**Product brief: rodless linear actuator, 12 in stroke**

**Who needs it, and why**
- Builders of gantries and positioning machines need a ready-made axis. A carriage runs on top of a closed body and carries the load itself, so no rod sticks out.
- They fit their own motor, in line with the body, and their own controls.

**What it must do**
- Stroke: 304.8 mm.
- Thrust: 578 N at the carriage, for at least 20 km of travel.
- Speed: 150 mm/s, cycling for up to an hour at a time.
- Load on the carriage's top face: 2,630 N downward, or 1,520 N sideways.
- Running slowly into either end of travel must do no damage.

**Size and mass, without motor**
- At most 600 mm long, 75 mm wide and 90 mm high.
- At most 4 kg.

**What it must fit**
- Motor: NEMA 23 face, with a 38.1 mm pilot, four M5 screws on a 47.14 mm square, and a shaft 6.35 mm across and 20.6 mm long.
- Load plate: four 10-24 screws on 70 by 54 mm, and two 6.35 mm dowels 54 mm apart, midway along.
- Machine bed: 10-24 screws from below, at any place along the body.
- Buyers must be able to add position switches along one side without taking the unit apart.

**Where it works**
- Indoors, among dust, chips and splashes: IP44 at every carriage position.
- Parts inside may run 20 K warmer than the body.

**Business**
- 1,000 a year, built to order.
- A middle-priced industrial component. Cost matters, but not at the expense of load or life.

**Who makes it**
- A small machine shop that specialises in linear axes.
- It has no profile-grinding wheels, only flat grinding.
- One fitter assembles each unit at a bench with hand tools.

## Design

## What the loads ask for

Heights count from the drive's axis.

- **Power:** 578 N × 0.15 m/s = 87 W at the carriage.
- **Top load:** 2,630 N, shared by two tracks.
- **Side load:** it acts on the carriage's top, 23 mm above the tracks. That adds 1,520 × 0.023 = 35 N m of roll. Over tracks 27.4 mm apart, this is 1.28 kN up on one and down on the other.
- **End stop:** the motor may stall there, so its torque, not the rated thrust, sets the worst axial force.

## Three choices that fix the layout

| Choice | Option | At the brief's limits | Result |
|---|---|---|---|
| Drive | Belt | A 19 mm pulley needs 578 × 0.0095 = 5.5 N m; a NEMA 23 motor gives 1 to 2, so a gearbox must go in | Loses |
| | Sliding screw | At 42% efficiency, 87 W out leaves about 120 W of heat in a small nut | Loses |
| | Ball screw | 0.32 N m, direct | Chosen |
| Guide | Plain slides | At a friction of 0.2, the top load drags with 526 N, nearly all the thrust | Loses |
| | Two bought 12 mm miniature guides | Two 27 mm carriages and a 16 mm neck take 70 of 75 mm, which leaves 2.5 mm a side for walls and seals | Loses |
| | Balls on hardened rails set into the body | Fits between the walls | Chosen |
| Slot cover | Bellows, folding 6:1 | 61 mm folded at each end makes the unit about 650 mm long | Loses |
| | Steel band through the carriage | Adds almost no length | Chosen |

The body is 452 mm long. The carriage is 136 mm over its wipers, which leaves 5.6 mm to each head at the ends of the stroke.

## Screw, bearings and the stall force

The screw is 9.5 mm across with a 3.175 mm lead.

- **Torque:** 578 × 0.003175 / (2π × 0.9) = 0.32 N m.
- **Speed:** 150 / 3.175 × 60 = 2,835 rpm. With a 7.5 mm core and 465 mm between bearings, the screw whips near 6,600 rpm.
- **Stall:** 1.5 N m pushes 1.5 × 2π × 0.9 / 0.003175 = 2.7 kN. The thrust pair bears 2.9 kN at rest, but a screw without friction would push 3.0 kN. So the buyer must limit the motor to 1.4 N m, which pushes 2.8 kN at most. Over the longest loaded length, 415 mm, the screw buckles at about 3.8 kN.

Fixing both ends rigidly is tempting for stiffness. But 20 K would grow the screw by 12×10⁻⁶ × 465 × 20 = 0.11 mm, and holding that back takes about 2.2 kN. So the drive end is fixed, by two 727 angular-contact bearings back to back, and the idle bearing floats with at least 0.8 mm of room either way.

A retainer clamps the pair's outer rings. A sleeve, washer and lock nut clamp the inner rings to the screw, so thrust never reaches the coupling.

## A guide that a flat grinder can make

Aluminium would dent under the balls, so they run between bars of 100Cr6. Each circuit has 36 balls of 4.76 mm, about 14 of them loaded at a time. Under a central top load, each of these carries 2,630 / (28 × sin 35°) = 164 N.

The grooves are gothic arches of 2.7 mm radius, touched at 35°. Without a profile wheel, they are milled to size before hardening and polished after it. Only backs and edges are ground.

The price of a 35° contact is outward push: 1,315 / tan 35° = 1.9 kN a side under the top load, and up to 1.28 / tan 35° + 1.52 = 3.3 kN on one rail under the side load. The body's sides are therefore trusses, with 2 mm posts and braces between the chambers.

One rail is the datum. It lies against a milled shoulder, and its row of screws narrows a 1 mm slit to clamp it. Behind the other rail a 16° wedge moves 1.8 mm up or down, which sets the rail 0.5 mm in or out. This takes up machining tolerance and sets the preload with a hex key and a drag gauge.

## Getting the carriage through a sealed slot

The band is 38 × 0.2 mm and covers a 29 mm slot. Magnet strips hold it on the lips. Inside the carriage, two ramps lift it 6 mm over the web that joins the keel to the wings. The end caps' wipers lay it down again. Its tightest bend, 70 mm radius, costs 193,000 × 0.1 / 70 = 276 MPa, which spring strip takes elastically: full-hard 301 yields at about 965 MPa.

The web is 4.2 mm thick and 71 mm long. Half the top load, 14.1 mm out from the keel, bends it to 1,315 × 14.1 × 6 / (71 × 4.2²) = 89 MPa.

## Pieces and how they are made

At 1,000 a year, long profiles pay for extrusion dies, and the small plastic parts, 2,000 of each, pay for simple moulds. Heads and flange stay milled.

| Pieces | Material | Process, and what it asks |
|---|---|---|
| Body, motor housing | 6063-T6 | Extruded, sawn, milled; even walls, and seats that get stock for milling |
| Carriage, nut bracket, wedge | 6061-T6 | Extruded, sawn, then milled or drilled |
| Rails, raceways | 100Cr6 | Milled, hardened, ground flat, polished |
| Heads, band clamps, motor flange | 6061-T6 | Milled |
| Bearing retainer, spacer | 6061-T6 | Turned |
| Sleeve | 11SMnPb30 | Turned |
| Band; shims; covers | 301; 304; 5052-H32 | Laser-cut, flat |
| Ball returns, return plates, band ramps, end caps | Acetal | Moulded; draft and a plain parting face |
| Ball wires | 301 | Bent |
| Bumpers | TPU | Sawn from tube |
| Slot nuts | S235 | Sawn, tapped, plated |

Bought: ball screw and nut, bearings, balls, jaw coupling, magnets, wear tape for the carriage cover, a hole plug, dowels, screws, nuts and a washer.

## Motor side and switches

The motor housing encloses a 25 × 30 mm jaw coupling. An 8 mm hole, later plugged, reaches the motor hub's clamp screw. A 20.6 mm motor shaft enters that hub by 8.6 mm.

The unit has no cables or hoses. Two magnets in the nut bracket are meant to work switches in the side slots. On one side the slot's lower lip is cut away for 27 mm at the idle end, so switches and nuts go in with the heads on.

## Order of assembly and service

1. Fit the drive-end bumper, spacer, foot nuts and drive head. Slide in wedge and rails, and clamp the datum rail.
2. Build the carriage on the bench with its balls, screw and nut. The ball wires hold the loaded rows while it is off the rails.
3. Slide it in from the idle end and set the wedge.
4. Fit thrust pair, retainer, band, carriage cover and caps.
5. Fit idle bumper, head and bearing. Tighten the lock nut against a key in the screw's idle end.
6. Clamp the band, then fit coupling, housing and flange.

At mid-stroke the caps unscrew for new wipers, and the wedge's screws are reached from above as the carriage uncovers them.

## Check against the brief

| Target | Verdict |
|---|---|
| Stroke 304.8 mm | Met, with 0.6 mm more to each bumper |
| 578 N for 20 km | Met for the screw if guide and wipers drag less than 48 N, which is to be measured: it is rated 25.4 km at 578 N, so 20 km at 626 N. The thrust bearings outlast it; the guide's life under load must still be worked out |
| 150 mm/s | Met for speed: 2,835 rpm, where the screw whips near 6,600. How warm an hour's cycling makes it is still to be worked out |
| 2,630 N down, 1,520 N sideways | To be tested: estimated ball contact is about 3,000 MPa, where 4,200 dents. Stress and spread of the body's sides under 3.3 kN must be calculated first |
| Slow run into a stop | To be tested, with torque limited to 1.4 N m or less. Before that, check the nut's static rating and the bumpers' give: after 5 mm the caps strike the heads |
| 600 × 75 × 90 mm | Met: 538 × 67 × 77.5 mm, with screw heads and plug |
| 4 kg | Met by estimate: about 3.3 kg, over my own budget of 2.9 kg |
| Motor, load plate and bed fits | Met: 38.2 mm pilot bore, M5 on 47.14 mm; 10-24 on 70 × 54 mm, dowels 54 mm apart; 10-24 nuts slide along the bottom slots |
| Switches added from outside | To be tested: they go in at the cut-away lip, but the magnets must work them across 15 mm |
| IP44 | To be tested: the widest way in is estimated at 0.87 mm, where 1 mm is the limit |
| 20 K | Met for the screw: 0.11 mm of growth, at least 0.8 mm of room; the guide's preload when warm is to be tested |
| Middle price | Not costed |

These weak spots stay open, and the buyer has yet to be asked about the first three:

- The screw runs back under load, so upright use needs a motor with a brake.
- The nut may have up to 0.38 mm of backlash.
- The motor flange hangs 8.5 mm below the body's underside, so the bed must stop short of the motor mount.
- The band clamps' screws take only 0.5 N m; a heavy hand bends the clamps.

design.py (build123d, millimetres) builds the pieces and their assembly, and ends with product, the parts list, where each made piece names the folder of its shop programs. Its other words: bodies: what moves as one, the first standing still; joins: how the copies of a body hold; joints: a tree, each at 0 in the pose drawn; stops: copies that meet at the end of a range; couples: gears, screws, belts and cables; order: each copy with the way it comes from, and how far; show: about six seconds of the product at work; stands: false if it is held, hung or bolted down; mounted: what a wall, door or bench holds; bends: pressed aside as the other moves; part_of: the larger machine; carries: the load of its use; yearly: how many are made in a year; spec: the ratings, loads, sizes and flows of such a product; tools: tool points with their payload; unit: two parts of one bought reducer or screw. Part 1 of 2:

FILE: design.py
"""Rodless ball screw actuator, size 10, 12 in stroke, with an in-line motor mount.

x runs along the body from its drive end. In most pieces, y and z count from the screw's axis.
"""
import math

from build123d import *


# The axis
STROKE = 304.8
LEAD = 3.175  # 8 turns an inch, right hand
THRUST = 578  # N
TOP_LOAD, SIDE_LOAD = 2630, 1520  # N on the carriage
SIDES = (1, -1)
EDGE_BREAK = 0.3
LEAD_IN = 0.5
SHEET_R = 1  # corners of cut sheet

# Threads: major diameter, pitch, tap drill
M3, M4, M5, M6 = (3, 0.5, 2.5), (4, 0.7, 3.3), (5, 0.8, 4.2), (6, 1, 5)
UNC_10 = (4.83, 1.058, 3.8)  # 10-24
NUT_THREAD = (16.87, 0.794, 16.1)  # 0.664-32, the ball nut's mounting thread
M3_CLEAR, M4_CLEAR, M4_CLOSE = 3.4, 4.5, 4.3
M4_BORE = 8  # counterbore for a cap screw
PILOT_PITCHES = 4  # a blind hole is drilled so far past its thread
DOWEL_D, DOWEL_L, DOWEL_DEPTH = 3, 10, 6.5
DOWEL_TIGHT, DOWEL_SLIP = 2.98, 3.02  # reamed: each dowel is pressed into one piece and slips into the other

# Body
BODY_L, BODY_W = 452, 65
BODY_BOTTOM, BODY_TOP = -24, 32
BODY_R = 1
CARRIAGE_X = (BODY_L + STROKE) / 2  # the carriage's middle, at the idle end of the stroke
WALL, DECK, HAUNCH, CHAMBER_R = 1.6, 3, 3, 0.8  # round the chambers, and under the rail pockets
POST, BRACE = 2, 2  # each side is a truss against the balls' outward push
BRACE_LINE = ((16.5, -1.25), (26, 13))  # its middle and its upper end
LIP_Y, LIP_TOP = 19.5, 35.3
SLOT_Y = 14.5  # under the band
BORE_D, THROAT_Y, THROAT_TOP = 25.4, 11, 15  # round the screw
LINE_Z, LINE_DEPTH = 19.5, 0.5  # the fine groove along each side
STRIP_Y, STRIP_W, STRIP_T, STRIP_PLAY = 17, 2, 1.5, 0.15  # magnet strips
SIDE_SLOT_Z, SIDE_MOUTH, SIDE_LIP = -2.2, 7.8, 2.2
SIDE_ROOM_W, SIDE_ROOM_T = 17.2, 4.5  # behind the lips
NOTCH_L, NOTCH_R = 27, 2.2  # side entry to the slot, at the idle end
FOOT_SLOT_Y, FOOT_MOUTH, FOOT_LIP = 12.7, 5.6, 2  # bottom T-slots
FOOT_ROOM_W, FOOT_ROOM_T = 10, 5.2
UPPER_PORT, LOWER_PORT, PORT_BOSS, PORT_DEPTH = (27.5, 10.7), (21, -13.5), 7.6, 13  # for the heads' screws
PORTS = [(s * y, z) for s in SIDES for y, z in (UPPER_PORT, LOWER_PORT)]
HEAD_DOWEL, HEAD_DOWEL_BOSS = (11.3, -13.4), 6.2  # jigged from the fixed rail's seat, they put both bearings on the nut's line
HEAD_DOWELS = [(s * HEAD_DOWEL[0], HEAD_DOWEL[1]) for s in SIDES]
RAIL_SCREW_Y, RAIL_SCREW_PITCH, RAIL_SCREWS = 24.5, 47, 10
RAIL_SCREW_BORE, RAIL_SCREW_SINK, RAIL_SCREW_L = 11, 3, 12
WEDGE_SCREW_HOLE, RAIL_SCREW_THREAD = 5.2, 9.2  # the far row shifts with the wedge; the near row screws into the body
RAIL_SCREW_XS = [BODY_L / 2 + (k - (RAIL_SCREWS - 1) / 2) * RAIL_SCREW_PITCH for k in range(RAIL_SCREWS)]

# Guide. The near rail is the datum: it lies against a milled shoulder, and its screws, at 2 N m, clamp it there.
# The far rail slides in its seat, and the wedge behind it sets the preload.
BALL_D = 4.76  # 3/16 in
TRACK_Y, TRACK_Z = 13.7, 22  # centre of the loaded row
RACE_GAP, RAIL_GAP = 0.8, 1  # from there to their faces; the rail's groove is shallow, so that the balls turn out of it freely
ARCH_R, CONTACT_ANGLE = 2.7, 35  # gothic arch; the balls touch it low, and so stay on its flanks when a load spreads the rails
ARCH_Y, ARCH_Z = [(ARCH_R - BALL_D / 2) * f(math.radians(CONTACT_ANGLE)) for f in (math.cos, math.sin)]  # each flank's centre lies so far past the ball's
RELIEF_W, RACE_RELIEF, RAIL_RELIEF = 1.5, 2.7, 3.6  # a channel at the apex for grease and, in the rail, the ball wire
CROWN, CROWN_L = 0.2, 1.5  # each arch deepens at its ends, so that balls take load gently
RAIL_L, RAIL_T, RAIL_H = BODY_L - 1, 4.7, 8  # the heads shut the rails in; the wedge stops against the drive head
RAIL_BACK = TRACK_Y + RAIL_GAP + RAIL_T
SEAT_PLAY, SEAT_RELIEF, SEAT_MOUTH = 0.03, 0.5, (16, 11.6)  # a slip fit; the lead-in's place and diameter
SEAT_BOTTOM, SEAT_TOP = TRACK_Z - RAIL_H / 2, TRACK_Z + RAIL_H / 2 + SEAT_PLAY
PINCH_SLIT, HINGE_YS, HINGE_FLOOR = 1, (27.6, 30.6), 15  # slit and chamber leave the near seat's roof hinged on the outer wall
WEDGE_TOP, WEDGE_H, WEDGE_W, WEDGE_FACE = 24.5, 6.2, 7.9, 3.5
WEDGE_ANGLE, WEDGE_TRAVEL, TAKE_UP = 16, 1.8, 0.6  # greased, it backs off with its screws; it sets the rail 0.5 in or out
POCKET_FLOOR, POCKET_ROOF = WEDGE_TOP - WEDGE_H - WEDGE_TRAVEL, WEDGE_TOP + WEDGE_TRAVEL
POCKET_KNEE = WEDGE_TOP - WEDGE_FACE - WEDGE_TRAVEL  # the slanted wall is upright below this, which keeps its root thick
POCKET_R, ROOT_R = 0.8, 2.2
RACE_T, RACE_H = 4.5, 7
TURN_R, TURN_LEAN = 4.9, 35  # a circuit's end turn, and the lean of its plane
BALL_PITCH, ROW_BALLS = TURN_R, 16
TURN_Y = TRACK_Y - TURN_R * math.cos(math.radians(TURN_LEAN))
TURN_Z = TRACK_Z + TURN_R * math.sin(math.radians(TURN_LEAN))
RETURN_Y, RETURN_Z = 2 * TURN_Y - TRACK_Y, 2 * TURN_Z - TRACK_Z
PASSAGE_D = 5.3  # for the returning balls
ROW_L = (ROW_BALLS - 1) * BALL_PITCH
PLATE_T, NOSE_R, NOSE_PLAY = 1.25, 3, 0.05  # return plate
PEGS = [(s * 5.3, TRACK_Z) for s in SIDES]  # they line the plate up with the tracks
PEG_D, PEG_L, PEG_HOLE, PEG_DEPTH = 2.4, 2.5, 2.5, 3
LOBE_WALL, LOBE_DRAFT = 1.7, 0.15  # ball return
RETURN_W, FINGER_PLAY = 28, 0.25  # the fingers lift the balls out of the rails
BRIDGE_ZS, BRIDGE_T = (18.2, 32.2), 1.8
RETURN_SCREW_Z, RETURN_BOSS_D, RETURN_BOSS_L, RETURN_THREAD = 23, 6.6, 2.8, 9
WIRE_D, WIRE_Y, WIRE_R = 0.8, TRACK_Y + 2.9, 1.6  # holds the loaded row in while the carriage is off its rails
WIRE_LEG_X, HOOK_Y, HOOK_L = 10.6, 8.5, 3.2  # its legs' place from the returns' flat faces, and the hook on each
LUG_T, LUG_TOP, LUG_SLOT, WIRE_PLAY = 3.4, 11.2, 1, 0.3  # each lobe has a lug, with a slot for the leg and a pocket for the hook

# Carriage
CARRIAGE_L, CARRIAGE_W = 114, 65
WING_Y, WING_BOTTOM, CARRIAGE_TOP, WING_R = 20.3, 34, 45, 0.8
WEB_BOTTOM, WEB_TOP = 35.8, 40  # joins keel and wings under the band
LEDGE_Y = 19.6  # beside the lifted band, wings and caps reach in to here, just short of the lips' edges, and keep grit out
KEEL_L = ROW_L - 2 * PLATE_T
RACE_L = KEEL_L - 0.4
KEEL_Y, BRACKET_TOP = TRACK_Y - RACE_GAP, TRACK_Z - RACE_H / 2
KEEL_BOTTOM = BRACKET_TOP + 0.2  # clear of the bracket, whose screws must clamp the raceways
MOUNT_X, MOUNT_Y, MOUNT_DOWEL_D = 35, 27, 6.35
MOUNT_DOWEL_DEPTH, MOUNT_DOWEL_PILOT = 6.5, (6.15, 7.1)  # blind, so that a 1/2 in pin stands half proud
PANEL_Z, PANEL_T, PANEL_GROOVE, PANEL_PLAY = 42, 1.5, 1.4, 0.3  # the band holds it up against its grooves
LINER_W, LINER_T = 40, 0.5  # the band slides on this, under the cover
PANEL_L, PANEL_W = CARRIAGE_L - PANEL_PLAY, 2 * (WING_Y + PANEL_GROOVE - PANEL_PLAY)
KEEL_SCREW_XS, KEEL_SCREW_SINK, KEEL_DOWEL_X = (-12, 0, 12), 8.8, 20.5
RAMP_XS, RAMP_W, RAMP_FLOOR, RAMP_R, RAMP_PLAY = (21, 43), 18, 37, 3.5, 0.25
RAMP_BACK_R, RAMP_TOUCH = 45, 6  # its rounded back meets the band where this slopes so many degrees
RAMP_SCREW_X, RAMP_BORE, RAMP_SINK, RAMP_THREAD = 27, 6.4, 2.1, 8
CAP_T, CAP_FOOT, CAP_BOTTOM, CAP_DRAFT = 6.5, 4.5, 32.3, 0.7
CAP_WALL, CAP_ROOF = 2, 2.8
CAP_SCREW_Y, CAP_SCREW_Z, CAP_BORE, CAP_SINK, CAP_THREAD = 26.3, 40.6, 6, 3.2, 8
WIPER_ROOT, FOOT_ROOT, WIPER_TIP = 3.4, 4.6, 0.8  # heights of the sloping lips
WIPER_LIFT, WIPER_RELIEF = 0.3, 10  # the band springs up so far against the wiper's edge; the angle by which the lip clears it behind

# Sealing band and its clamps
BAND_W, BAND_T = 38, 0.2
BAND_PLAY = 0.3  # at each edge, where it passes a cap's wall
# Its travelling hump presses on each wiper with 8 N, on each ramp with 5 N and on the liner with 4 N.
FOOT_R, CREST_R, BAND_SLOPE = 70, 160, 9.5
BAND_TOP = LIP_TOP + BAND_T
BAND_LIFT = PANEL_Z - LINER_T - BAND_TOP
BAND_RUN = (BAND_LIFT - (FOOT_R + CREST_R) * (1 - math.cos(math.radians(BAND_SLOPE)))) / math.sin(math.radians(BAND_SLOPE))
HUMP_FOOT = CARRIAGE_L / 2 + CAP_T + CAP_FOOT + math.sqrt(2 * FOOT_R * WIPER_LIFT)
HUMP_CREST = HUMP_FOOT - (FOOT_R + CREST_R) * math.sin(math.radians(BAND_SLOPE)) - BAND_RUN * math.cos(math.radians(BAND_SLOPE))
RAMP_CREST = HUMP_CREST + (CREST_R - RAMP_BACK_R) * math.sin(math.radians(RAMP_TOUCH))
RAMP_TOP = LIP_TOP + BAND_LIFT - (CREST_R - RAMP_BACK_R) * (1 - math.cos(math.radians(RAMP_TOUCH)))
DOVETAIL_W, DOVETAIL_ANGLE = 38.6, 60
CLAMP_GAP, CLAMP_LAND, SET_SCREW_Y, SET_SCREW_L = 1.1, 0.6, 9.3, 6
SHIM_L, SHIM_T = 12, 0.5

# Heads
HEAD_W, HEAD_TOP, HEAD_R = 66, 42, 2.5
DRIVE_HEAD_T, IDLE_HEAD_T, COVER_T = 16.5, 14, 1.5
SPIGOT_D, SPIGOT_L = 24.4, 4  # backs the stop; it clears the bore, for the dowels place the head
BEARING_D, BEARING_BORE, BEARING_T, BEARING_RING = 22, 7, 7, 11.8  # 727 AC and 627
SHOULDER_D, SHOULDER_T = 18, 1  # the idle head's seat is this much deeper, so that its bearing floats
THRUST_END, SUPPORT_END = SHOULDER_T + 2 * BEARING_T, SHOULDER_T + BEARING_T  # outer faces of the thrust pair and of the idle bearing
RETAINER_D, RETAINER_T, RETAINER_GAP, RETAINER_PLAY = 37, 3, 0.7, 0.1  # clamps the thrust pair's outer rings, and stays clear of the head on the narrowest pair
RETAINER_NOSE = DRIVE_HEAD_T + RETAINER_GAP - THRUST_END
RETAINER_PCD, RETAINER_THREAD = 29, 8
RETAINER_SCREWS = [(y * RETAINER_PCD / 2, z * RETAINER_PCD / 2) for y, z in ((1, 0), (0, 1), (-1, 0), (0, -1))]
IDLE_POCKETS = [(-22, 22, 14, 32.5), (14, 30.5, -7.5, 4.5), (-30.5, -14, -7.5, 4.5)]  # under the cover, to save weight
IDLE_POCKET_R, IDLE_POCKET_FLOOR = 5.5, 2.5
HEAD_GRIP = 9  # under the heads of its screws
COVER_SCREWS = [(s * 27, z) for s in SIDES for z in (20, -19)]
BAND_XS = (1.5 - DRIVE_HEAD_T, BODY_L + IDLE_HEAD_T - 1)

# Motor mount
HOUSING_L, HOUSING_W, HOUSING_H, HOUSING_R = 41.5, 65, 54, 1
HOUSING_WALL, HOUSING_ROOF = 2.5, 4
HOUSING_LINE_Y, HOUSING_LINE = 22, 0.4
HOUSING_SCREW, HOUSING_BOSS, HOUSING_THREAD = (15, 19.5), 9, 10.5
HOUSING_SCREWS = [(s * HOUSING_SCREW[0], t * HOUSING_SCREW[1]) for s in SIDES for t in SIDES]
HOUSING_DOWEL, DOWEL_BOSS = (28, -5), 7
HOUSING_DOWELS = [(s * HOUSING_DOWEL[0], HOUSING_DOWEL[1]) for s in SIDES]
FLANGE_T, FLANGE_W, FLANGE_R, FLANGE_SINK = 10, 65, 3, 4.5
NEMA_PILOT, NEMA_SQUARE, NEMA_SHAFT = 38.2, 47.14, 6.35  # NEMA 23 motor face
MOTOR_SCREWS = [(s * NEMA_SQUARE / 2, t * NEMA_SQUARE / 2) for s in SIDES for t in SIDES]
HOUSING_X = -DRIVE_HEAD_T - HOUSING_L
AXIS_HEIGHT = FLANGE_W / 2

# Screw, nut and stops
SCREW_D, INPUT_D, INPUT_L = 9.5, 4.76, 13.8
SLEEVE_D, SLEEVE_L, SLEEVE_PLAY = 11, 6, 0.05
WASHER_T, NUT_H, DRIVE_STUB, JOURNAL_SHORT = 1.6, 5.2, 10, 0.8
SCREW_KEY, SCREW_KEY_DEPTH = 3, 4  # a hexagon socket in the idle end holds the screw while its nuts are tightened
NUT_D, NUT_L, NUT_STUB = 19, 19, 6.4  # the 3/8 in ball nut, 1 in over all
NUT_SEAT, NUT_BORE = 8, 10  # depths of the nut's thread and its bore
BRACKET_D, BRACKET_BORE, BRACKET_WAIST, BRACKET_FLANGE = 24, 11.5, 16, 2.5
BRACKET_THREAD, LOCK_SCREW_X = 10, KEEL_L / 2 - 3.5
MAGNET_D, MAGNET_T, MAGNET_PLAY, MAGNET_FLOOR = 10, 3, 0.2, 7.8
BUMPER_D, BUMPER_BORE, BUMPER_L = 26.4, 12, 14.5  # squeezed into the bore
SPACER_D, SPACER_BORE, SPACER_L = 25, SHOULDER_D, NUT_L  # stands in for the nut's length at the drive end
OVERRUN = BODY_L - SPIGOT_L - BUMPER_L - NUT_L - KEEL_L / 2 - CARRIAGE_X  # from each end of the stroke to its bumper
COUPLING_D, COUPLING_L, HUB_L, JAW_GAP, SPIDER_LEG, SPIDER_BORE = 25, 30, 10, 1, 5, 7
COUPLING_X = -THRUST_END - DRIVE_STUB - 1  # its end toward the screw
PINCH_Z, PINCH_SEAT, SLIT = 7, 4, 1  # the hubs' clamps
KEY_HOLE_D, KEY_HOLE_X = 8, COUPLING_X - COUPLING_L + HUB_L / 2  # reaches the motor hub's screw

# Slot nuts
FOOT_NUT_L, FOOT_NUT_W, FOOT_NUT_T = 19.1, 9.5, 4.8
FOOT_NUT_XS = (BODY_L / 4, 3 * BODY_L / 4)
SIDE_NUT_L, SIDE_NUT_W, SIDE_NUT_T = 23, 14, 3.2  # lies in the side entry
SIDE_NUT_TILT = 27  # it goes in top edge first at this angle, under the upper lip
SIDE_NUT_AT = (BODY_L - SIDE_NUT_L / 2 - 1, SIDE_LIP + SIDE_ROOM_T - BODY_W / 2, SIDE_SLOT_Z - (SIDE_ROOM_W - SIDE_NUT_W) / 2)

LOW, HIGH = (Align.CENTER, Align.CENTER, Align.MIN), (Align.CENTER, Align.CENTER, Align.MAX)
FROM_CORNER = (Align.MIN, Align.MIN)


def across(x, way=1):
    """The plane across the axis at x, facing +x or -x."""
    return Plane(origin=(x, 0, 0), x_dir=(0, way, 0), z_dir=(way, 0, 0))


def spots(x, points, way=1):
    """Places on a face across the axis, for points (y, z)."""
    return [across(x, way).location * Pos(way * y, z) for y, z in points]


def pilot_depth(thread, depth):
    return depth + PILOT_PITCHES * thread[1]


def tapped_hole(thread, depth):
    Hole(thread[0] / 2, depth)
    Hole(thread[2] / 2, pilot_depth(thread, depth))


def dowel_hole(d):
    Hole(d / 2, DOWEL_DEPTH)
    CounterSinkHole(d / 2, DOWEL_D / 2 + EDGE_BREAK, 1, 90)


def patch(y0, y1, z0, z1, mode=Mode.ADD):
    """A rectangle of the current sketch, between its edges."""
    with Locations((y0, z0)):
        Rectangle(y1 - y0, z1 - z0, align=FROM_CORNER, mode=mode)


def corners_at(sketch, *points):
    return [v for v in sketch.vertices() if any(math.dist((v.X, v.Y), p) < 0.01 for p in points)]


def wedge_y(z):
    """The slanted face that the wedge climbs."""
    return RAIL_BACK + WEDGE_W + (WEDGE_TOP - z) * math.tan(math.radians(WEDGE_ANGLE))


def body_chambers():
    """The far side's hollows. Between them stand the post behind the side slot and the brace from its top to the base"""
    room_in, room_low = BODY_W / 2 - SIDE_LIP - SIDE_ROOM_T, SIDE_SLOT_Z - SIDE_ROOM_W / 2
    foot_out = FOOT_SLOT_Y + FOOT_ROOM_W / 2 + WALL
    floor, foot_roof, under = BODY_BOTTOM + WALL, BODY_BOTTOM + FOOT_LIP + FOOT_ROOM_T + WALL, POCKET_FLOOR - DECK
    post = room_in - POST
    with BuildSketch() as chambers:
        Polygon((THROAT_Y, foot_roof), (foot_out, foot_roof), (foot_out, floor), (post, floor), (post, under - HAUNCH), (post - HAUNCH, under),
                (SLOT_Y + WALL, under), (THROAT_Y, 0), align=None)
        patch(room_in, BODY_W / 2 - WALL, floor, room_low - WALL)
        Circle(BORE_D / 2 + WALL, mode=Mode.SUBTRACT)
        SlotCenterPoint(*BRACE_LINE, BRACE, mode=Mode.SUBTRACT)
        for place, boss in ((LOWER_PORT, PORT_BOSS), (HEAD_DOWEL, HEAD_DOWEL_BOSS)):
            with Locations(place):
                Circle(boss / 2, mode=Mode.SUBTRACT)
        fillet(chambers.vertices(), CHAMBER_R)
    return chambers.sketch


def body_section(seat_stock=0):
    """The extrusion: bore, top slot, both rail seats, the wedge's pocket, four T-slots, screw ports and chambers."""
    side = BODY_W / 2
    room_out, room_in = side - SIDE_LIP, side - SIDE_LIP - SIDE_ROOM_T
    room_low, room_high = SIDE_SLOT_Z - SIDE_ROOM_W / 2, SIDE_SLOT_Z + SIDE_ROOM_W / 2
    foot_in, foot_out = FOOT_SLOT_Y - FOOT_ROOM_W / 2, FOOT_SLOT_Y + FOOT_ROOM_W / 2
    foot_roof = BODY_BOTTOM + FOOT_LIP + FOOT_ROOM_T
    throat_z = math.sqrt(BORE_D**2 / 4 - THROAT_Y**2)
    ledge, root = RAIL_BACK - TAKE_UP, wedge_y(POCKET_KNEE)
    chambers = body_chambers()
    with BuildSketch() as section:
        patch(0, side, BODY_BOTTOM, BODY_TOP)
        patch(0, LIP_Y, BODY_TOP, LIP_TOP)
        fillet(corners_at(section, (side, BODY_BOTTOM), (side, BODY_TOP)), BODY_R)
        Circle(BORE_D / 2, mode=Mode.SUBTRACT)
        Polygon((0, 0), (THROAT_Y, throat_z), (SLOT_Y, THROAT_TOP), (SLOT_Y, LIP_TOP), (0, LIP_TOP), align=None, mode=Mode.SUBTRACT)
        patch(0, RAIL_BACK - seat_stock, SEAT_BOTTOM + seat_stock, SEAT_TOP - seat_stock, Mode.SUBTRACT)
        patch(STRIP_Y - STRIP_W / 2 - STRIP_PLAY, STRIP_Y + STRIP_W / 2 + STRIP_PLAY, LIP_TOP - STRIP_T - STRIP_PLAY, LIP_TOP, Mode.SUBTRACT)
        patch(room_in, room_out, room_low, room_high, Mode.SUBTRACT)
        patch(room_out, side, SIDE_SLOT_Z - SIDE_MOUTH / 2, SIDE_SLOT_Z + SIDE_MOUTH / 2, Mode.SUBTRACT)
        patch(foot_in, foot_out, BODY_BOTTOM + FOOT_LIP, foot_roof, Mode.SUBTRACT)
        patch(FOOT_SLOT_Y - FOOT_MOUTH / 2, FOOT_SLOT_Y + FOOT_MOUTH / 2, BODY_BOTTOM, foot_roof, Mode.SUBTRACT)
        with Locations((side, LINE_Z)):
            RegularPolygon(LINE_DEPTH, 4, mode=Mode.SUBTRACT)
        add(chambers, mode=Mode.SUBTRACT)
        mirror(about=Plane.YZ)
        Polygon((ledge, POCKET_FLOOR), (root, POCKET_FLOOR), (root, POCKET_KNEE), (wedge_y(POCKET_ROOF), POCKET_ROOF), (ledge, POCKET_ROOF), align=None, mode=Mode.SUBTRACT)
        fillet(corners_at(section, (root, POCKET_FLOOR)), ROOT_R)
        fillet(corners_at(section, (wedge_y(POCKET_ROOF), POCKET_ROOF)), POCKET_R)
        patch(-RAIL_BACK - SEAT_RELIEF, 2 * SEAT_RELIEF - RAIL_BACK, SEAT_BOTTOM - SEAT_RELIEF, SEAT_BOTTOM + 2 * SEAT_RELIEF, Mode.SUBTRACT)  # clears the fixed rail's corner
        with Locations((-HINGE_YS[1], HINGE_FLOOR)):
            RectangleRounded(HINGE_YS[1] - HINGE_YS[0], POCKET_ROOF + CHAMBER_R - HINGE_FLOOR, CHAMBER_R, align=FROM_CORNER, mode=Mode.SUBTRACT)
        with Locations((0, BODY_BOTTOM + WALL)):  # the chamber under the bore
            RectangleRounded(2 * (foot_in - POST), -BODY_BOTTOM - BORE_D / 2 - 2 * WALL, CHAMBER_R, align=(Align.CENTER, Align.MIN), mode=Mode.SUBTRACT)
        with Locations(*PORTS):
            Circle(M4[2] / 2, mode=Mode.SUBTRACT)
    return section.sketch


def make_body():
    with BuildPart() as body:
        extrude(across(0) * body_section(), amount=BODY_L, dir=(1, 0, 0))
        with BuildSketch(Plane.YZ):  # the near row of screws draws this slit shut on the fixed rail
            patch(-HINGE_YS[1], 0, SEAT_TOP - PINCH_SLIT, SEAT_TOP)
        extrude(amount=BODY_L, mode=Mode.SUBTRACT)
        for y, hole, bottom in ((RAIL_SCREW_Y, WEDGE_SCREW_HOLE, WEDGE_TOP), (-RAIL_SCREW_Y, M4_CLEAR, SEAT_TOP)):
            with Locations(*[(x, y, LIP_TOP) for x in RAIL_SCREW_XS]):
                CounterBoreHole(hole / 2, RAIL_SCREW_BORE / 2, LIP_TOP - BODY_TOP + RAIL_SCREW_SINK, LIP_TOP - bottom)
        with Locations(*[(x, -RAIL_SCREW_Y, SEAT_TOP - PINCH_SLIT) for x in RAIL_SCREW_XS]):
            Cylinder(M4[0] / 2, RAIL_SCREW_THREAD, align=HIGH, mode=Mode.SUBTRACT)
            Cylinder(M4[2] / 2, pilot_depth(M4, RAIL_SCREW_THREAD), align=HIGH, mode=Mode.SUBTRACT)
        with Locations(*spots(0, PORTS, -1), *spots(BODY_L, PORTS)):
            Hole(M4[0] / 2, PORT_DEPTH)
        with Locations(*spots(0, HEAD_DOWELS, -1), *spots(BODY_L, HEAD_DOWELS)):
            dowel_hole(DOWEL_TIGHT)
        with Locations(across(0, -1), across(BODY_L)):
            CounterSinkHole(BORE_D / 2 - 1, BORE_D / 2 + LEAD_IN, 2, 90)
        with Locations(*spots(BODY_L, [(s * SEAT_MOUTH[0], TRACK_Z) for s in SIDES])):
            CounterSinkHole(RAIL_H / 4, SEAT_MOUTH[1] / 2, RAIL_H, 90)
        with BuildSketch(Plane.XZ.offset(BODY_W / 2)):  # the lower lip is cut away, so that switches and nuts go in with the heads on
            with Locations((BODY_L - NOTCH_L, SIDE_SLOT_Z - SIDE_ROOM_W / 2)):
                RectangleRounded(2 * NOTCH_L, SIDE_ROOM_W / 2, NOTCH_R, align=FROM_CORNER)
        extrude(amount=-SIDE_LIP, mode=Mode.SUBTRACT)
    return body.part


def gothic_arch(deeper=0):
    """The room between two flanks, round a ball at the origin."""
    with BuildSketch() as arch:
        with Locations((deeper - ARCH_Y, -ARCH_Z)):
            Circle(ARCH_R)
        with Locations((deeper - ARCH_Y, ARCH_Z)):
            Circle(ARCH_R, mode=Mode.INTERSECT)
    return arch.sketch


def track_bar(length, thickness, height, gap, relief):
    """A hardened bar along x with its groove toward -y. The origin is the middle of the loaded row.
    The arch is milled to size and polished after hardening, where a form wheel would grind it"""
    arch, mouth = gothic_arch(), gothic_arch(CROWN)
    with BuildPart() as bar:
        with BuildSketch(Plane.YZ):
            patch(gap, gap + thickness, -height / 2, height / 2)
            add(arch, mode=Mode.SUBTRACT)
            patch(0, relief, -RELIEF_W / 2, RELIEF_W / 2, Mode.SUBTRACT)
        extrude(amount=length / 2, both=True)
        for end in SIDES:
            loft([across(end * (length / 2 - CROWN_L)) * arch, across(end * length / 2) * mouth], ruled=True, mode=Mode.SUBTRACT)
    return bar.part


def make_rail():
    return track_bar(RAIL_L, RAIL_T, RAIL_H, RAIL_GAP, RAIL_RELIEF)


def make_raceway():
    return track_bar(RACE_L, RACE_T, RACE_H, RACE_GAP, RACE_RELIEF)


def wedge_section():
    bottom, knee = WEDGE_TOP - WEDGE_H, WEDGE_TOP - WEDGE_FACE
    with BuildSketch() as section:
        Polygon((RAIL_BACK, bottom), (wedge_y(knee), bottom), (wedge_y(knee), knee), (wedge_y(WEDGE_TOP), WEDGE_TOP), (RAIL_BACK, WEDGE_TOP), align=None)
        fillet(corners_at(section, (RAIL_BACK, bottom), (RAIL_BACK, WEDGE_TOP), (wedge_y(WEDGE_TOP), WEDGE_TOP)), POCKET_R)
        fillet(corners_at(section, (wedge_y(knee), bottom)), ROOT_R)
    return section.sketch


def make_wedge():
    with BuildPart() as wedge:
        extrude(across(0) * wedge_section(), amount=RAIL_L, dir=(1, 0, 0))
        with Locations(*[(x, RAIL_SCREW_Y, WEDGE_TOP) for x in RAIL_SCREW_XS]):
            Hole(M4[0] / 2)
    return wedge.part


def head_outline():
    with BuildSketch() as outline:
        with Locations((0, (HEAD_TOP + BODY_BOTTOM) / 2)):
            RectangleRounded(HEAD_W, HEAD_TOP - BODY_BOTTOM, HEAD_R)
    return outline.sketch


def dovetail_y(z):
    return DOVETAIL_W / 2 + (HEAD_TOP - z) / math.tan(math.radians(DOVETAIL_ANGLE))


def head_block(thickness, shoulder):
    """What both heads share. The face on the body lies at x = 0, and the head toward +x."""
    with BuildPart() as head:
        extrude(across(0) * head_outline(), amount=thickness, dir=(1, 0, 0))
        with Locations(across(0, -1)):
            Cylinder(SPIGOT_D / 2, SPIGOT_L, align=LOW)
        chamfer(head.edges().sort_by(Axis.X)[0], LEAD_IN)
        with BuildSketch(Plane.YZ):
            Polygon((-dovetail_y(LIP_TOP), LIP_TOP), (dovetail_y(LIP_TOP), LIP_TOP), (DOVETAIL_W / 2, HEAD_TOP), (-DOVETAIL_W / 2, HEAD_TOP), align=None)
        extrude(amount=thickness, mode=Mode.SUBTRACT)
        with Locations(across(thickness)):
            CounterBoreHole(SHOULDER_D / 2, BEARING_D / 2, thickness - shoulder)
            CounterSinkHole(BEARING_D / 2, BEARING_D / 2 + LEAD_IN, 1, 90)
        with Locations(*spots(0, HEAD_DOWELS, -1)):
            CounterSinkHole(DOWEL_SLIP / 2, DOWEL_D / 2 + EDGE_BREAK, thickness, 90)
        with Locations(*spots(thickness, PORTS)):
            CounterBoreHole(M4_CLEAR / 2, M4_BORE / 2, thickness - HEAD_GRIP)
    return head.part


def make_drive_head():
    with BuildPart() as head:
        add(head_block(DRIVE_HEAD_T, SHOULDER_T))
        with Locations(*spots(DRIVE_HEAD_T, RETAINER_SCREWS)):
            tapped_hole(M3, RETAINER_THREAD)
        with Locations(*spots(DRIVE_HEAD_T, HOUSING_SCREWS)):
            tapped_hole(M4, HOUSING_THREAD)
        with Locations(*spots(DRIVE_HEAD_T, HOUSING_DOWELS)):
            dowel_hole(DOWEL_TIGHT)
    return head.part


def make_idle_head():
    with BuildPart() as head:
        add(head_block(IDLE_HEAD_T, 0))
        with Locations(*spots(IDLE_HEAD_T, COVER_SCREWS)):
            Hole(M4[0] / 2)
        with BuildSketch(across(IDLE_POCKET_FLOOR)) as pockets:
            for pocket in IDLE_POCKETS:
                patch(*pocket)
            fillet(pockets.vertices(), IDLE_POCKET_R)
        extrude(amount=IDLE_HEAD_T, mode=Mode.SUBTRACT)
    return head.part


def make_bearing_retainer():
    """Its nose enters the drive head's seat and bears on the outer rings. Its back lies at z = 0."""
    with BuildPart() as retainer:
        Cylinder(RETAINER_D / 2, RETAINER_T, align=LOW)
        Cylinder((BEARING_D - RETAINER_PLAY) / 2, RETAINER_T + RETAINER_NOSE, align=LOW)
        Hole(SHOULDER_D / 2)
        rims = retainer.edges().filter_by(GeomType.CIRCLE).group_by(Axis.Z)
        chamfer([*rims[0], *rims[-1]], EDGE_BREAK)
        with Locations(*RETAINER_SCREWS):
            Hole(M3_CLEAR / 2)
    return retainer.part


def make_idle_cover():
    with BuildPart() as cover:
        with BuildSketch():
            add(head_outline())
            with Locations(*COVER_SCREWS):
                Circle(M4_CLEAR / 2, mode=Mode.SUBTRACT)
        extrude(amount=COVER_T)
    return cover.part


def band_clamp(length):
    """Its set screws press on the band, and so jack it up into the head's dovetail."""
    bottom = LIP_TOP + CLAMP_GAP
    half = [(dovetail_y(bottom + CLAMP_LAND), bottom), (dovetail_y(bottom + CLAMP_LAND), bottom + CLAMP_LAND), (DOVETAIL_W / 2, HEAD_TOP)]
    with BuildPart() as clamp:
        with BuildSketch(Plane.YZ):
            Polygon(*half, *[(-y, z) for y, z in reversed(half)], align=None)
        extrude(amount=length / 2, both=True)
        with Locations(*[(0, s * SET_SCREW_Y, HEAD_TOP) for s in SIDES]):
            Hole(M5[0] / 2)
    return clamp.part


def make_drive_clamp():
    return band_clamp(DRIVE_HEAD_T)


def make_idle_clamp():
    return band_clamp(IDLE_HEAD_T)


def make_band_shim():
    with BuildPart() as shim:
        with BuildSketch():
            RectangleRounded(SHIM_L, BAND_W, SHEET_R)
        extrude(amount=SHIM_T)
    return shim.part


def make_band():
    """Spring strip, which the carriage's ramps lift, its liner holds level and its wipers lay down again."""
    middle = LIP_TOP + BAND_T / 2
    with BuildPart() as band:
        with BuildSketch(Plane.XZ):
            for edge in (-BAND_T / 2, BAND_T / 2):
                with BuildLine():
                    lead = Line((BAND_XS[0], middle + edge), (CARRIAGE_X - HUMP_FOOT, middle + edge))
                    foot = JernArc(lead @ 1, lead % 1, FOOT_R - edge, BAND_SLOPE)
                    climb = PolarLine(foot @ 1, BAND_RUN, BAND_SLOPE)
                    rise = JernArc(climb @ 1, climb % 1, CREST_R + edge, -BAND_SLOPE)
                    crest = Line(rise @ 1, rise @ 1 + (2 * HUMP_CREST, 0))
                    fall = JernArc(crest @ 1, crest % 1, CREST_R + edge, -BAND_SLOPE)
                    drop = PolarLine(fall @ 1, BAND_RUN, -BAND_SLOPE)
                    landing = JernArc(drop @ 1, drop % 1, FOOT_R - edge, BAND_SLOPE)
                    Line(landing @ 1, (BAND_XS[1], middle + edge))
            with BuildLine():
                for x in BAND_XS:
                    Line((x, LIP_TOP), (x, BAND_TOP))
            make_face()
        extrude(amount=BAND_W / 2, both=True)
    return band.part


def housing_section():
    half_w, half_h = HOUSING_W / 2, HOUSING_H / 2
    with BuildSketch() as room:
        Rectangle(HOUSING_W - 2 * HOUSING_WALL, HOUSING_H - 2 * HOUSING_ROOF)
        for y, z in HOUSING_SCREWS:
            SlotCenterPoint((y, math.copysign(half_h, z)), (y, z), HOUSING_BOSS, mode=Mode.SUBTRACT)
        for y, z in HOUSING_DOWELS:
            SlotCenterPoint((math.copysign(half_w, y), z), (y, z), DOWEL_BOSS, mode=Mode.SUBTRACT)
        fillet([v for v in room.vertices() if abs(v.X) > half_w - HOUSING_WALL - 0.01 or abs(v.Y) > half_h - HOUSING_ROOF - 0.01], 1.5)
    with BuildSketch() as section:
        RectangleRounded(HOUSING_W, HOUSING_H, HOUSING_R)
        add(room.sketch, mode=Mode.SUBTRACT)
        with Locations(*[(s * half_w, 0) for s in SIDES], *[(s * HOUSING_LINE_Y, half_h) for s in SIDES]):
            RegularPolygon(HOUSING_LINE, 4, mode=Mode.SUBTRACT)
        with Locations(*HOUSING_SCREWS):
            Circle(M4_CLEAR / 2, mode=Mode.SUBTRACT)
    return section.sketch


def make_motor_housing():
    with BuildPart() as housing:
        extrude(across(0) * housing_section(), amount=HOUSING_L, dir=(1, 0, 0))
        with Locations(*spots(0, HOUSING_DOWELS, -1)):
            dowel_hole(DOWEL_TIGHT)
        with Locations(*spots(HOUSING_L, HOUSING_DOWELS)):
            dowel_hole(DOWEL_SLIP)
        with Locations(Location((KEY_HOLE_X - HOUSING_X, HOUSING_W / 2, PINCH_Z), (-90, 0, 0))):
            Hole(KEY_HOLE_D / 2, 2 * HOUSING_WALL)
    return housing.part


def make_motor_flange():
    """The motor's face lies at x = 0."""
    with BuildPart() as flange:
        with BuildSketch(Plane.YZ):
            RectangleRounded(FLANGE_W, FLANGE_W, FLANGE_R)
        extrude(amount=FLANGE_T)
        with Locations(across(0, -1)):
            CounterSinkHole(NEMA_PILOT / 2, NEMA_PILOT / 2 + LEAD_IN, None, 90)
        with Locations(*spots(0, MOTOR_SCREWS, -1)):
            Hole(M5[0] / 2)
        with Locations(*spots(0, HOUSING_SCREWS, -1)):
            CounterBoreHole(M4_CLEAR / 2, M4_BORE / 2, FLANGE_SINK)
        with Locations(*spots(FLANGE_T, HOUSING_DOWELS)):
            dowel_hole(DOWEL_SLIP)
    return flange.part


def carriage_section(stock=0):
    """The extrusion: two mounting wings, the web between them, and the keel."""
    side = CARRIAGE_W / 2
    with BuildSketch() as section:
        patch(WING_Y, side, WING_BOTTOM, CARRIAGE_TOP + stock)
        patch(0, WING_Y, WEB_BOTTOM, WEB_TOP)
        patch(0, KEEL_Y, KEEL_BOTTOM - stock, WEB_BOTTOM)
        fillet(corners_at(section, (side, WING_BOTTOM), (KEEL_Y, WEB_BOTTOM)), WING_R)
        chamfer(corners_at(section, (side, CARRIAGE_TOP + stock)), WING_R + stock)
        patch(WING_Y, WING_Y + PANEL_GROOVE, PANEL_Z - PANEL_PLAY, PANEL_Z + PANEL_T, Mode.SUBTRACT)
        mirror(about=Plane.YZ)
    return section.sketch


def make_carriage():
    with BuildPart() as carriage:
        extrude(across(-CARRIAGE_L / 2) * carriage_section(), amount=CARRIAGE_L, dir=(1, 0, 0))
        for end in SIDES:
            with Locations(across(end * KEEL_L / 2, end)):  # room for the returns and the rising band
                Box(2 * LEDGE_Y, 2 * CARRIAGE_TOP, CARRIAGE_L, align=LOW, mode=Mode.SUBTRACT)
            with Locations(*spots(end * KEEL_L / 2, [(0, RETURN_SCREW_Z)], end)):
                tapped_hole(M3, RETURN_THREAD)
            with Locations(*spots(end * KEEL_L / 2, PEGS, end)):
                Hole(PEG_HOLE / 2, PEG_DEPTH)
            with Locations(*spots(end * CARRIAGE_L / 2, [(s * CAP_SCREW_Y, CAP_SCREW_Z) for s in SIDES], end)):
                tapped_hole(M3, CAP_THREAD)
        with BuildSketch(Plane.YZ):  # raceway seats and return passages
            with Locations(*[(s * KEEL_Y, TRACK_Z) for s in SIDES]):
                Rectangle(2 * RACE_T, RACE_H)
            with Locations(*[(s * RETURN_Y, RETURN_Z) for s in SIDES]):
                Circle(PASSAGE_D / 2)
        extrude(amount=KEEL_L / 2, both=True, mode=Mode.SUBTRACT)
        with BuildSketch(Plane.XY.offset(RAMP_FLOOR)):
            with Locations(*[(s * (RAMP_XS[0] + RAMP_XS[1]) / 2, 0) for s in SIDES]):
                RectangleRounded(RAMP_XS[1] - RAMP_XS[0], RAMP_W, RAMP_R)
        extrude(amount=WEB_TOP - RAMP_FLOOR, mode=Mode.SUBTRACT)
        with Locations(*[(s * RAMP_SCREW_X, 0, RAMP_FLOOR) for s in SIDES]):
            tapped_hole(M3, RAMP_THREAD)
        with Locations(*[(x, 0, WEB_TOP) for x in KEEL_SCREW_XS]):
            CounterBoreHole(M4_CLOSE / 2, M4_BORE / 2, KEEL_SCREW_SINK)
        with Locations(*[Location((s * KEEL_DOWEL_X, 0, KEEL_BOTTOM), (180, 0, 0)) for s in SIDES]):
            dowel_hole(DOWEL_TIGHT)
        with Locations((0, 0, CARRIAGE_TOP)):
            with GridLocations(2 * MOUNT_X, 2 * MOUNT_Y, 2, 2):  # the load's screws, 10-24
                CounterSinkHole(UNC_10[0] / 2, UNC_10[0] / 2 + EDGE_BREAK, None, 90)
            with GridLocations(0, 2 * MOUNT_Y, 1, 2):  # and its dowels
                CounterSinkHole(MOUNT_DOWEL_D / 2, MOUNT_DOWEL_D / 2 + LEAD_IN, MOUNT_DOWEL_DEPTH, 90)
                Hole(MOUNT_DOWEL_PILOT[0] / 2, MOUNT_DOWEL_PILOT[1])
    return carriage.part


def make_carriage_cover():
    with BuildPart() as cover:
        with BuildSketch():
            RectangleRounded(PANEL_L, PANEL_W, SHEET_R)
        extrude(amount=PANEL_T)
    return cover.part


def end_cap_cores():
    """The hollows that open toward the carriage: the band's room and its way under the wiper, the lips' way, two lightening slots and the screw holes."""
    edge, reach, draft = BAND_TOP + WIPER_LIFT, CAP_T + CAP_FOOT, math.tan(math.radians(CAP_DRAFT))
    with BuildPart() as cores:
        with BuildSketch(Plane.YZ):
            with Locations((0, CARRIAGE_TOP - CAP_ROOF)):
                RectangleRounded(2 * WING_Y + 1, CARRIAGE_TOP - CAP_BOTTOM, 1, align=(Align.CENTER, Align.MAX))
            for s in SIDES:  # the ledges
                patch(*sorted((s * LEDGE_Y, s * CARRIAGE_W / 2)), 0, edge + CAP_WALL, Mode.SUBTRACT)
            with Locations(*[(s * (CAP_SCREW_Y + 0.2), WING_BOTTOM + 1.4) for s in SIDES]):
                SlotOverall(8, 2.2)
        extrude(amount=CAP_T - CAP_WALL, taper=1.5)
        fillet(cores.edges().group_by(Axis.X)[-1], CAP_WALL / 4)
        for x in (0, reach):
            half = BAND_W / 2 + BAND_PLAY + (CAP_T - x) * draft
            with BuildSketch(across(x)):
                patch(-half, half, CAP_BOTTOM, edge + (reach - x) * math.tan(math.radians(WIPER_RELIEF)))
        loft(ruled=True)
        for x, narrower in ((0, 0), (reach, EDGE_BREAK)):
            with BuildSketch(across(x)):
                patch(narrower - WING_Y, WING_Y - narrower, CAP_BOTTOM - 1 + narrower, edge + (reach - x) * draft)
        loft(ruled=True)
        with Locations(*spots(0, [(s * CAP_SCREW_Y, CAP_SCREW_Z) for s in SIDES])):
            Cone(M3_CLEAR / 2 + 0.05, M3_CLEAR / 2, CAP_T - CAP_SINK, align=LOW)
    return cores.part


def make_end_cap():
    """It closes the carriage. The band springs up against the middle lip's edge, which scrapes it; the outer lips skirt the body's top."""
    side, shrink = CARRIAGE_W / 2, CAP_T * math.tan(math.radians(CAP_DRAFT))
    edge = BAND_TOP + WIPER_LIFT
    wiper = (0, 2 * WING_Y - 1, edge, edge, edge + WIPER_ROOT)
    skirts = [(s * (WING_Y + side) / 2, side - WING_Y - 0.6, CAP_BOTTOM + shrink, CAP_BOTTOM + 2 * shrink, CAP_BOTTOM + FOOT_ROOT) for s in SIDES]
    with BuildPart() as cap:
        with BuildSketch(Plane.YZ) as outline:
            patch(-side, side, CAP_BOTTOM, CARRIAGE_TOP)
            chamfer(outline.vertices().group_by(Axis.Y)[-1], WING_R)
        extrude(amount=CAP_T, taper=CAP_DRAFT)
        for y, width, heel, toe, root in (wiper, *skirts):
            with BuildSketch(across(CAP_T)):
                patch(y - width / 2, y + width / 2, heel, root)
            with BuildSketch(across(CAP_T + CAP_FOOT)):
                patch(y - width / 2 + 0.3, y + width / 2 - 0.3, toe, toe + WIPER_TIP)
            loft(ruled=True)
        add(end_cap_cores(), mode=Mode.SUBTRACT)
        with Locations(*spots(CAP_T - CAP_SINK, [(s * CAP_SCREW_Y, CAP_SCREW_Z) for s in SIDES])):
            Cone(CAP_BORE / 2 - 0.05, CAP_BORE / 2, CAP_SINK, align=LOW, mode=Mode.SUBTRACT)
    return cap.part


def make_band_ramp():
    """The band rides on its rounded back, and has left it well before its end. x counts from the carriage's middle."""
    first, last = RAMP_XS[0] + RAMP_PLAY, RAMP_XS[1]
    with BuildPart() as ramp:
        with BuildSketch(Plane.XY.offset(RAMP_FLOOR)):
            with Locations(((first + last) / 2, 0)):
                RectangleRounded(last - first, RAMP_W - 2 * RAMP_PLAY, RAMP_R)
        extrude(amount=RAMP_TOP - RAMP_FLOOR, taper=1)
        with BuildSketch(Plane.XZ):
            patch(RAMP_CREST, last, RAMP_FLOOR, RAMP_TOP + 1)
            with Locations((RAMP_CREST, RAMP_TOP - RAMP_BACK_R)):
                Circle(RAMP_BACK_R, mode=Mode.SUBTRACT)
        extrude(amount=RAMP_W, both=True, mode=Mode.SUBTRACT)
        with Locations((RAMP_SCREW_X, 0, RAMP_TOP)):
            CounterBoreHole(M3_CLEAR / 2, RAMP_BORE / 2, RAMP_SINK)
    return ramp.part


def turn_plane(side):
    """At the middle of one circuit's end turn: x toward its loaded row, y along the turn's own axis."""
    lean = math.radians(TURN_LEAN)
    return Plane(origin=(0, side * TURN_Y, TURN_Z), x_dir=(0, side * math.cos(lean), -math.sin(lean)), z_dir=(1, 0, 0))


def half_wheels(rim):
    """For each circuit, half a wheel whose round rim follows the balls through the turn."""
    with BuildPart() as wheel:
        with BuildSketch():
            Polygon((0, -rim - LOBE_DRAFT), (TURN_R, -rim), (TURN_R, rim), (0, rim + LOBE_DRAFT), align=None)
            with BuildLine():
                arc = ThreePointArc((TURN_R, -rim), (TURN_R + rim, 0), (TURN_R, rim))
                Line(arc @ 1, arc @ 0)
            make_face()
        revolve(axis=Axis((0, 0, 0), (0, -1, 0)), revolution_arc=180)
    return [turn_plane(s) * wheel.part for s in SIDES]


def rail_gap(inset):
    """What may pass between the rails: the returns' width, and a finger into each groove."""
    with BuildSketch() as gap:
        patch(inset - RETURN_W / 2, RETURN_W / 2 - inset, 0, CARRIAGE_TOP)
        for s in SIDES:
            with Locations((s * TRACK_Y, TRACK_Z)):
                Circle(BALL_D / 2 - FINGER_PLAY - inset)
    return gap.sketch


def make_ball_return():
    """Two lobes on a bridge turn the balls of both circuits, and their lugs hold the ball wires. Its flat face lies at x = 0."""
    lug_side, inner, outer = RETURN_W / 2 - 2 * LOBE_DRAFT, HOOK_Y - LUG_SLOT / 2, HOOK_Y + LUG_SLOT / 2
    slot_floor, pocket_floor = WIRE_LEG_X - WIRE_D / 2 - WIRE_PLAY, WIRE_LEG_X - HOOK_L - WIRE_PLAY
    slot = [(pocket_floor, inner), (LUG_TOP, inner - LOBE_DRAFT), (LUG_TOP, WIRE_Y), (slot_floor, WIRE_Y),
            (slot_floor, HOOK_Y + WIRE_R), (WIRE_LEG_X - WIRE_R, outer), (pocket_floor, outer)]
    with BuildPart() as lobes:
        add(half_wheels(PASSAGE_D / 2 + LOBE_WALL))
        with BuildSketch(Plane.YZ):
            patch(-TURN_Y, TURN_Y, BRIDGE_ZS[0], TURN_Z)
            patch(-RETURN_Y, RETURN_Y, TURN_Z, BRIDGE_ZS[1])
        extrude(amount=BRIDGE_T)
        with Locations(*spots(0, [(0, RETURN_SCREW_Z)])):
            Cone(RETURN_BOSS_D / 2 + 0.1, RETURN_BOSS_D / 2, RETURN_BOSS_L, align=LOW)
        with BuildSketch(Plane.YZ):
            for s in SIDES:
                patch(*sorted((s * (HOOK_Y - LOBE_WALL), s * lug_side)), TRACK_Z - LUG_T / 2, TRACK_Z + LUG_T / 2)
        extrude(amount=LUG_TOP, taper=CAP_DRAFT)
        with BuildSketch(Plane.XY.offset(TRACK_Z)):
            Polygon(*slot, align=None)
            mirror(about=Plane.XZ)
        extrude(amount=LUG_SLOT / 2, both=True, mode=Mode.SUBTRACT)
        loft([across(-0.5) * rail_gap(0), across(2.5 * TURN_R) * rail_gap(LOBE_DRAFT)], ruled=True, mode=Mode.INTERSECT)
        add(half_wheels(PASSAGE_D / 2), mode=Mode.SUBTRACT)
        with Locations(*spots(RETURN_BOSS_L, [(0, RETURN_SCREW_Z)])):
            Hole(M3_CLEAR / 2)
    return lobes.part


def make_return_plate():
    """Its two noses are the inner wall of the turns, and locate the ball return. Its front lies at x = 0."""
    with BuildPart() as nose:
        with BuildSketch():
            patch(0, NOSE_R, NOSE_PLAY - PASSAGE_D / 2, PASSAGE_D / 2 - NOSE_PLAY)
            with Locations((TURN_R, 0)):
                Circle(PASSAGE_D / 2 - 0.02, mode=Mode.SUBTRACT)
        revolve(axis=Axis((0, 0, 0), (0, -1, 0)), revolution_arc=180)
    with BuildPart() as plate:
        with BuildSketch(across(-PLATE_T)):
            for s in SIDES:
                SlotCenterPoint((s * TURN_Y, TURN_Z), (s * TRACK_Y, TRACK_Z), PASSAGE_D + 2 * LOBE_WALL)
            patch(-TRACK_Y, TRACK_Y, BRIDGE_ZS[0], TRACK_Z)
            patch(-TURN_Y, TURN_Y, TRACK_Z, RETURN_Z)
            patch(-RETURN_Y, RETURN_Y, RETURN_Z, BRIDGE_ZS[1])
            patch(-RETURN_W / 2, RETURN_W / 2, 0, CARRIAGE_TOP, Mode.INTERSECT)
            with Locations(*[(s * y, z) for s in SIDES for y, z in ((TRACK_Y, TRACK_Z), (RETURN_Y, RETURN_Z))]):
                Circle(PASSAGE_D / 2 - 0.06, mode=Mode.SUBTRACT)
            with Locations((0, RETURN_SCREW_Z)):
                Circle(M3_CLEAR / 2, mode=Mode.SUBTRACT)
        extrude(amount=PLATE_T)
        add([turn_plane(s) * nose.part for s in SIDES])
        with Locations(*spots(-PLATE_T, PEGS, -1)):
            Cylinder(PEG_D / 2, PEG_L, align=LOW)
        chamfer(plate.edges().group_by(Axis.X)[0], EDGE_BREAK)
    return plate.part


def make_ball_wire():
    """A long staple beside the loaded row. Sprung open, it hooks into the lugs of both returns. x counts from the carriage's middle."""
    leg = ROW_L / 2 + WIRE_LEG_X
    half = [(leg - HOOK_L, HOOK_Y, 0), (leg, HOOK_Y, 0), (leg, WIRE_Y, 0)]
    with BuildPart() as wire:
        with BuildLine() as path:
            FilletPolyline(*half, *[(-x, y, z) for x, y, z in reversed(half)], radius=WIRE_R)
        with BuildSketch(Plane(origin=path.line @ 0, z_dir=path.line % 0)):
            Circle(WIRE_D / 2)
        sweep(path=path.line)
    return wire.part


def bracket_section(stock=0):
    """The extrusion: a barrel for the nut, a waist for the body's throat, and a flange under the raceways."""
    waist, under = BRACKET_WAIST / 2, BRACKET_TOP - BRACKET_FLANGE
    half = [(waist, 0), (waist, under - (KEEL_Y - waist)), (KEEL_Y, under), (KEEL_Y, BRACKET_TOP + stock)]
    with BuildSketch() as section:
        Circle(BRACKET_D / 2)
        Polygon(*half, *[(-y, z) for y, z in reversed(half)], align=None)
        fillet([v for v in section.vertices() if 1 < v.Y < under + 0.01], 1)
        Circle(BRACKET_BORE / 2, mode=Mode.SUBTRACT)
    return section.sketch

def make_nut_bracket():
    with BuildPart() as bracket:
        extrude(across(-KEEL_L / 2) * bracket_section(), amount=KEEL_L, dir=(1, 0, 0))
        with Locations(across(KEEL_L / 2)):
            Hole(NUT_THREAD[0] / 2, NUT_SEAT)
            Hole(NUT_THREAD[2] / 2, NUT_BORE)
        with Locations(*[(x, 0, BRACKET_TOP) for x in KEEL_SCREW_XS]):
            Hole(M4[0] / 2, BRACKET_THREAD)
            Hole(M4[2] / 2, BRACKET_TOP)
        with Locations(*[(s * KEEL_DOWEL_X, 0, BRACKET_TOP) for s in SIDES]):
            dowel_hole(DOWEL_SLIP)
        with Locations(*[Location((0, s * MAGNET_FLOOR, 0), (-90 * s, 0, 0)) for s in SIDES]):
            Cylinder((MAGNET_D + MAGNET_PLAY) / 2, BRACKET_D, align=LOW, mode=Mode.SUBTRACT)
        with Locations(Location((LOCK_SCREW_X, -BRACKET_D / 2, 0), (90, 0, 0))):
            Hole(M3[0] / 2, BRACKET_D / 2)
    return bracket.part


def ring(outside, bore, length, edge=0):
    """A turned or sawn ring along z, from z = 0."""
    with BuildPart() as part:
        Cylinder(outside / 2, length, align=LOW)
        Hole(bore / 2)
        if edge:
            chamfer(part.edges().filter_by(GeomType.CIRCLE), edge)
    return part.part


def make_bumper():
    return ring(BUMPER_D, BUMPER_BORE, BUMPER_L)


def make_spacer():
    return ring(SPACER_D, SPACER_BORE, SPACER_L, LEAD_IN)


def make_sleeve():
    return ring(SLEEVE_D, BEARING_BORE + SLEEVE_PLAY, SLEEVE_L, EDGE_BREAK)


def make_foot_nut():
    with BuildPart() as nut:
        Box(FOOT_NUT_L, FOOT_NUT_W, FOOT_NUT_T, align=LOW)
        Hole(UNC_10[0] / 2)
    return nut.part


def make_side_nut():
    with BuildPart() as nut:
        Box(SIDE_NUT_L, SIDE_NUT_W, SIDE_NUT_T, align=LOW)
        Hole(UNC_10[0] / 2)
    return nut.part


# Bought parts

JOURNAL_ENDS = (JOURNAL_SHORT - THRUST_END, BODY_L + SUPPORT_END - JOURNAL_SHORT)  # short of the rings' faces, so that the nuts clamp
SCREW_ENDS = (-THRUST_END - DRIVE_STUB, BODY_L + SUPPORT_END + NUT_H)  # of the M6 threads


def make_ball_screw():
    """Rolled screw with machined ends; the ball thread is drawn at its major diameter"""
    steps = [
        (INPUT_D, SCREW_ENDS[0] - INPUT_L, SCREW_ENDS[0]),
        (M6[0], SCREW_ENDS[0], JOURNAL_ENDS[0]),
        (BEARING_BORE, JOURNAL_ENDS[0], SLEEVE_L - SHOULDER_T),
        (SCREW_D, SLEEVE_L - SHOULDER_T, BODY_L + SHOULDER_T),
        (BEARING_BORE, BODY_L + SHOULDER_T, JOURNAL_ENDS[1]),
        (M6[0], JOURNAL_ENDS[1], SCREW_ENDS[1]),
    ]
    with BuildPart() as screw:
        with BuildSketch() as profile:
            for d, start, end in steps:
                patch(start, end, 0, d / 2)
            chamfer(corners_at(profile, *[(start, d / 2) for d, start, _ in steps[:3]], *[(end, d / 2) for d, _, end in steps[3:]]), EDGE_BREAK)
        revolve(axis=Axis.X)
        with BuildSketch(across(SCREW_ENDS[1])):
            RegularPolygon(SCREW_KEY / 2, 6, major_radius=False)
        extrude(amount=-SCREW_KEY_DEPTH, mode=Mode.SUBTRACT)
    return screw.part


def make_ball_nut():
    """Its shoulder lies at x = 0, with the mounting thread toward -x and the return tube on top."""
    with BuildPart() as nut:
        with Locations(across(0)):
            Cylinder(NUT_D / 2, NUT_L, align=LOW)
        with Locations(across(0, -1)):
            Cylinder(NUT_THREAD[0] / 2, NUT_STUB, align=LOW)
        ends = nut.edges().filter_by(GeomType.CIRCLE).sort_by(Axis.X)
        chamfer([ends[0], ends[-1]], LEAD_IN)
        with BuildLine() as tube:
            FilletPolyline((4, -4, 6), (4, -4, 10), (NUT_L - 4, 4, 10), (NUT_L - 4, 4, 6), radius=2.5)
        with BuildSketch(Plane(origin=tube.line @ 0, z_dir=tube.line % 0)):
            Circle(1.2)
        sweep(path=tube.line)
        with Locations(across(0)):
            Hole(SCREW_D / 2 + 0.2)
    return nut.part


def spider_cross():
    with BuildSketch() as cross:
        for angle in (0, 90):
            Rectangle(2 * COUPLING_D, SPIDER_LEG, rotation=angle)
        Circle(SPIDER_LEG)
    return cross.sketch


def coupling_hub(bore):
    """A slit clamp hub along x from x = 0, with two jaws. Its pinch screw comes from +y."""
    with BuildPart() as hub:
        with Locations(across(0)):
            Cylinder(COUPLING_D / 2, HUB_L, align=LOW)
        with BuildSketch(across(HUB_L)):
            patch(0, COUPLING_D, 0, COUPLING_D)
            patch(-COUPLING_D, 0, -COUPLING_D, 0)
            Circle(COUPLING_D / 2, mode=Mode.INTERSECT)
            add(spider_cross(), mode=Mode.SUBTRACT)
        extrude(amount=COUPLING_L - 2 * HUB_L - JAW_GAP)
        with BuildSketch(Plane.YZ):
            Circle(bore / 2)
            patch(-SLIT / 2, SLIT / 2, 0, COUPLING_D)
        extrude(amount=HUB_L, mode=Mode.SUBTRACT)
        with Locations(Location((HUB_L / 2, COUPLING_D / 2, PINCH_Z), (-90, 0, 0))):
            CounterBoreHole(M3_CLEAR / 2, CAP_BORE / 2, COUPLING_D / 2 - PINCH_SEAT, COUPLING_D / 2)
            Hole(M3[0] / 2)
    return hub.part


def make_screw_hub():
    return coupling_hub(INPUT_D)


def make_motor_hub():
    return coupling_hub(NEMA_SHAFT)


def make_spider():
    with BuildPart() as spider:
        with BuildSketch(Plane.YZ):
            add(spider_cross())
            Circle(COUPLING_D / 2, mode=Mode.INTERSECT)
            Circle(SPIDER_BORE / 2, mode=Mode.SUBTRACT)
        extrude(amount=COUPLING_L / 2 - HUB_L - JAW_GAP, both=True)
    return spider.part


def make_hole_plug():
    shank, barb, deep, grip = KEY_HOLE_D / 2 - 0.05, KEY_HOLE_D / 2 + 0.3, 8, HOUSING_WALL
    with BuildPart() as plug:
        with BuildSketch(Plane.XZ):
            Polygon((0, 0), (shank - 1, 0), (shank - 1, -deep), (shank - 0.5, -deep), (barb, -grip - 0.6), (shank, -grip), (shank, 0), (5.5, 0), (5.5, 1.2), (0, 1.5), align=None)
        revolve(axis=Axis.Z)
        with Locations((0, 0, -deep)):
            with PolarLocations(KEY_HOLE_D / 2, 4):
                Box(KEY_HOLE_D / 2, 1.3, deep - 0.8, align=LOW, mode=Mode.SUBTRACT)
    return plug.part


def make_magnet_strip():
    with BuildPart() as strip:
        Box(RAIL_L, STRIP_W, STRIP_T, align=LOW)
    return strip.part


def make_cover_liner():
    with BuildPart() as liner:
        Box(PANEL_L - 2 * SHEET_R, LINER_W, LINER_T, align=HIGH)
    return liner.part


def rod(d, length, edge):
    with BuildPart() as part:
        Cylinder(d / 2, length, align=LOW)
        chamfer(part.edges().filter_by(GeomType.CIRCLE), edge)
    return part.part


def make_ball():
    with BuildPart() as ball:
        Sphere(BALL_D / 2)
    return ball.part
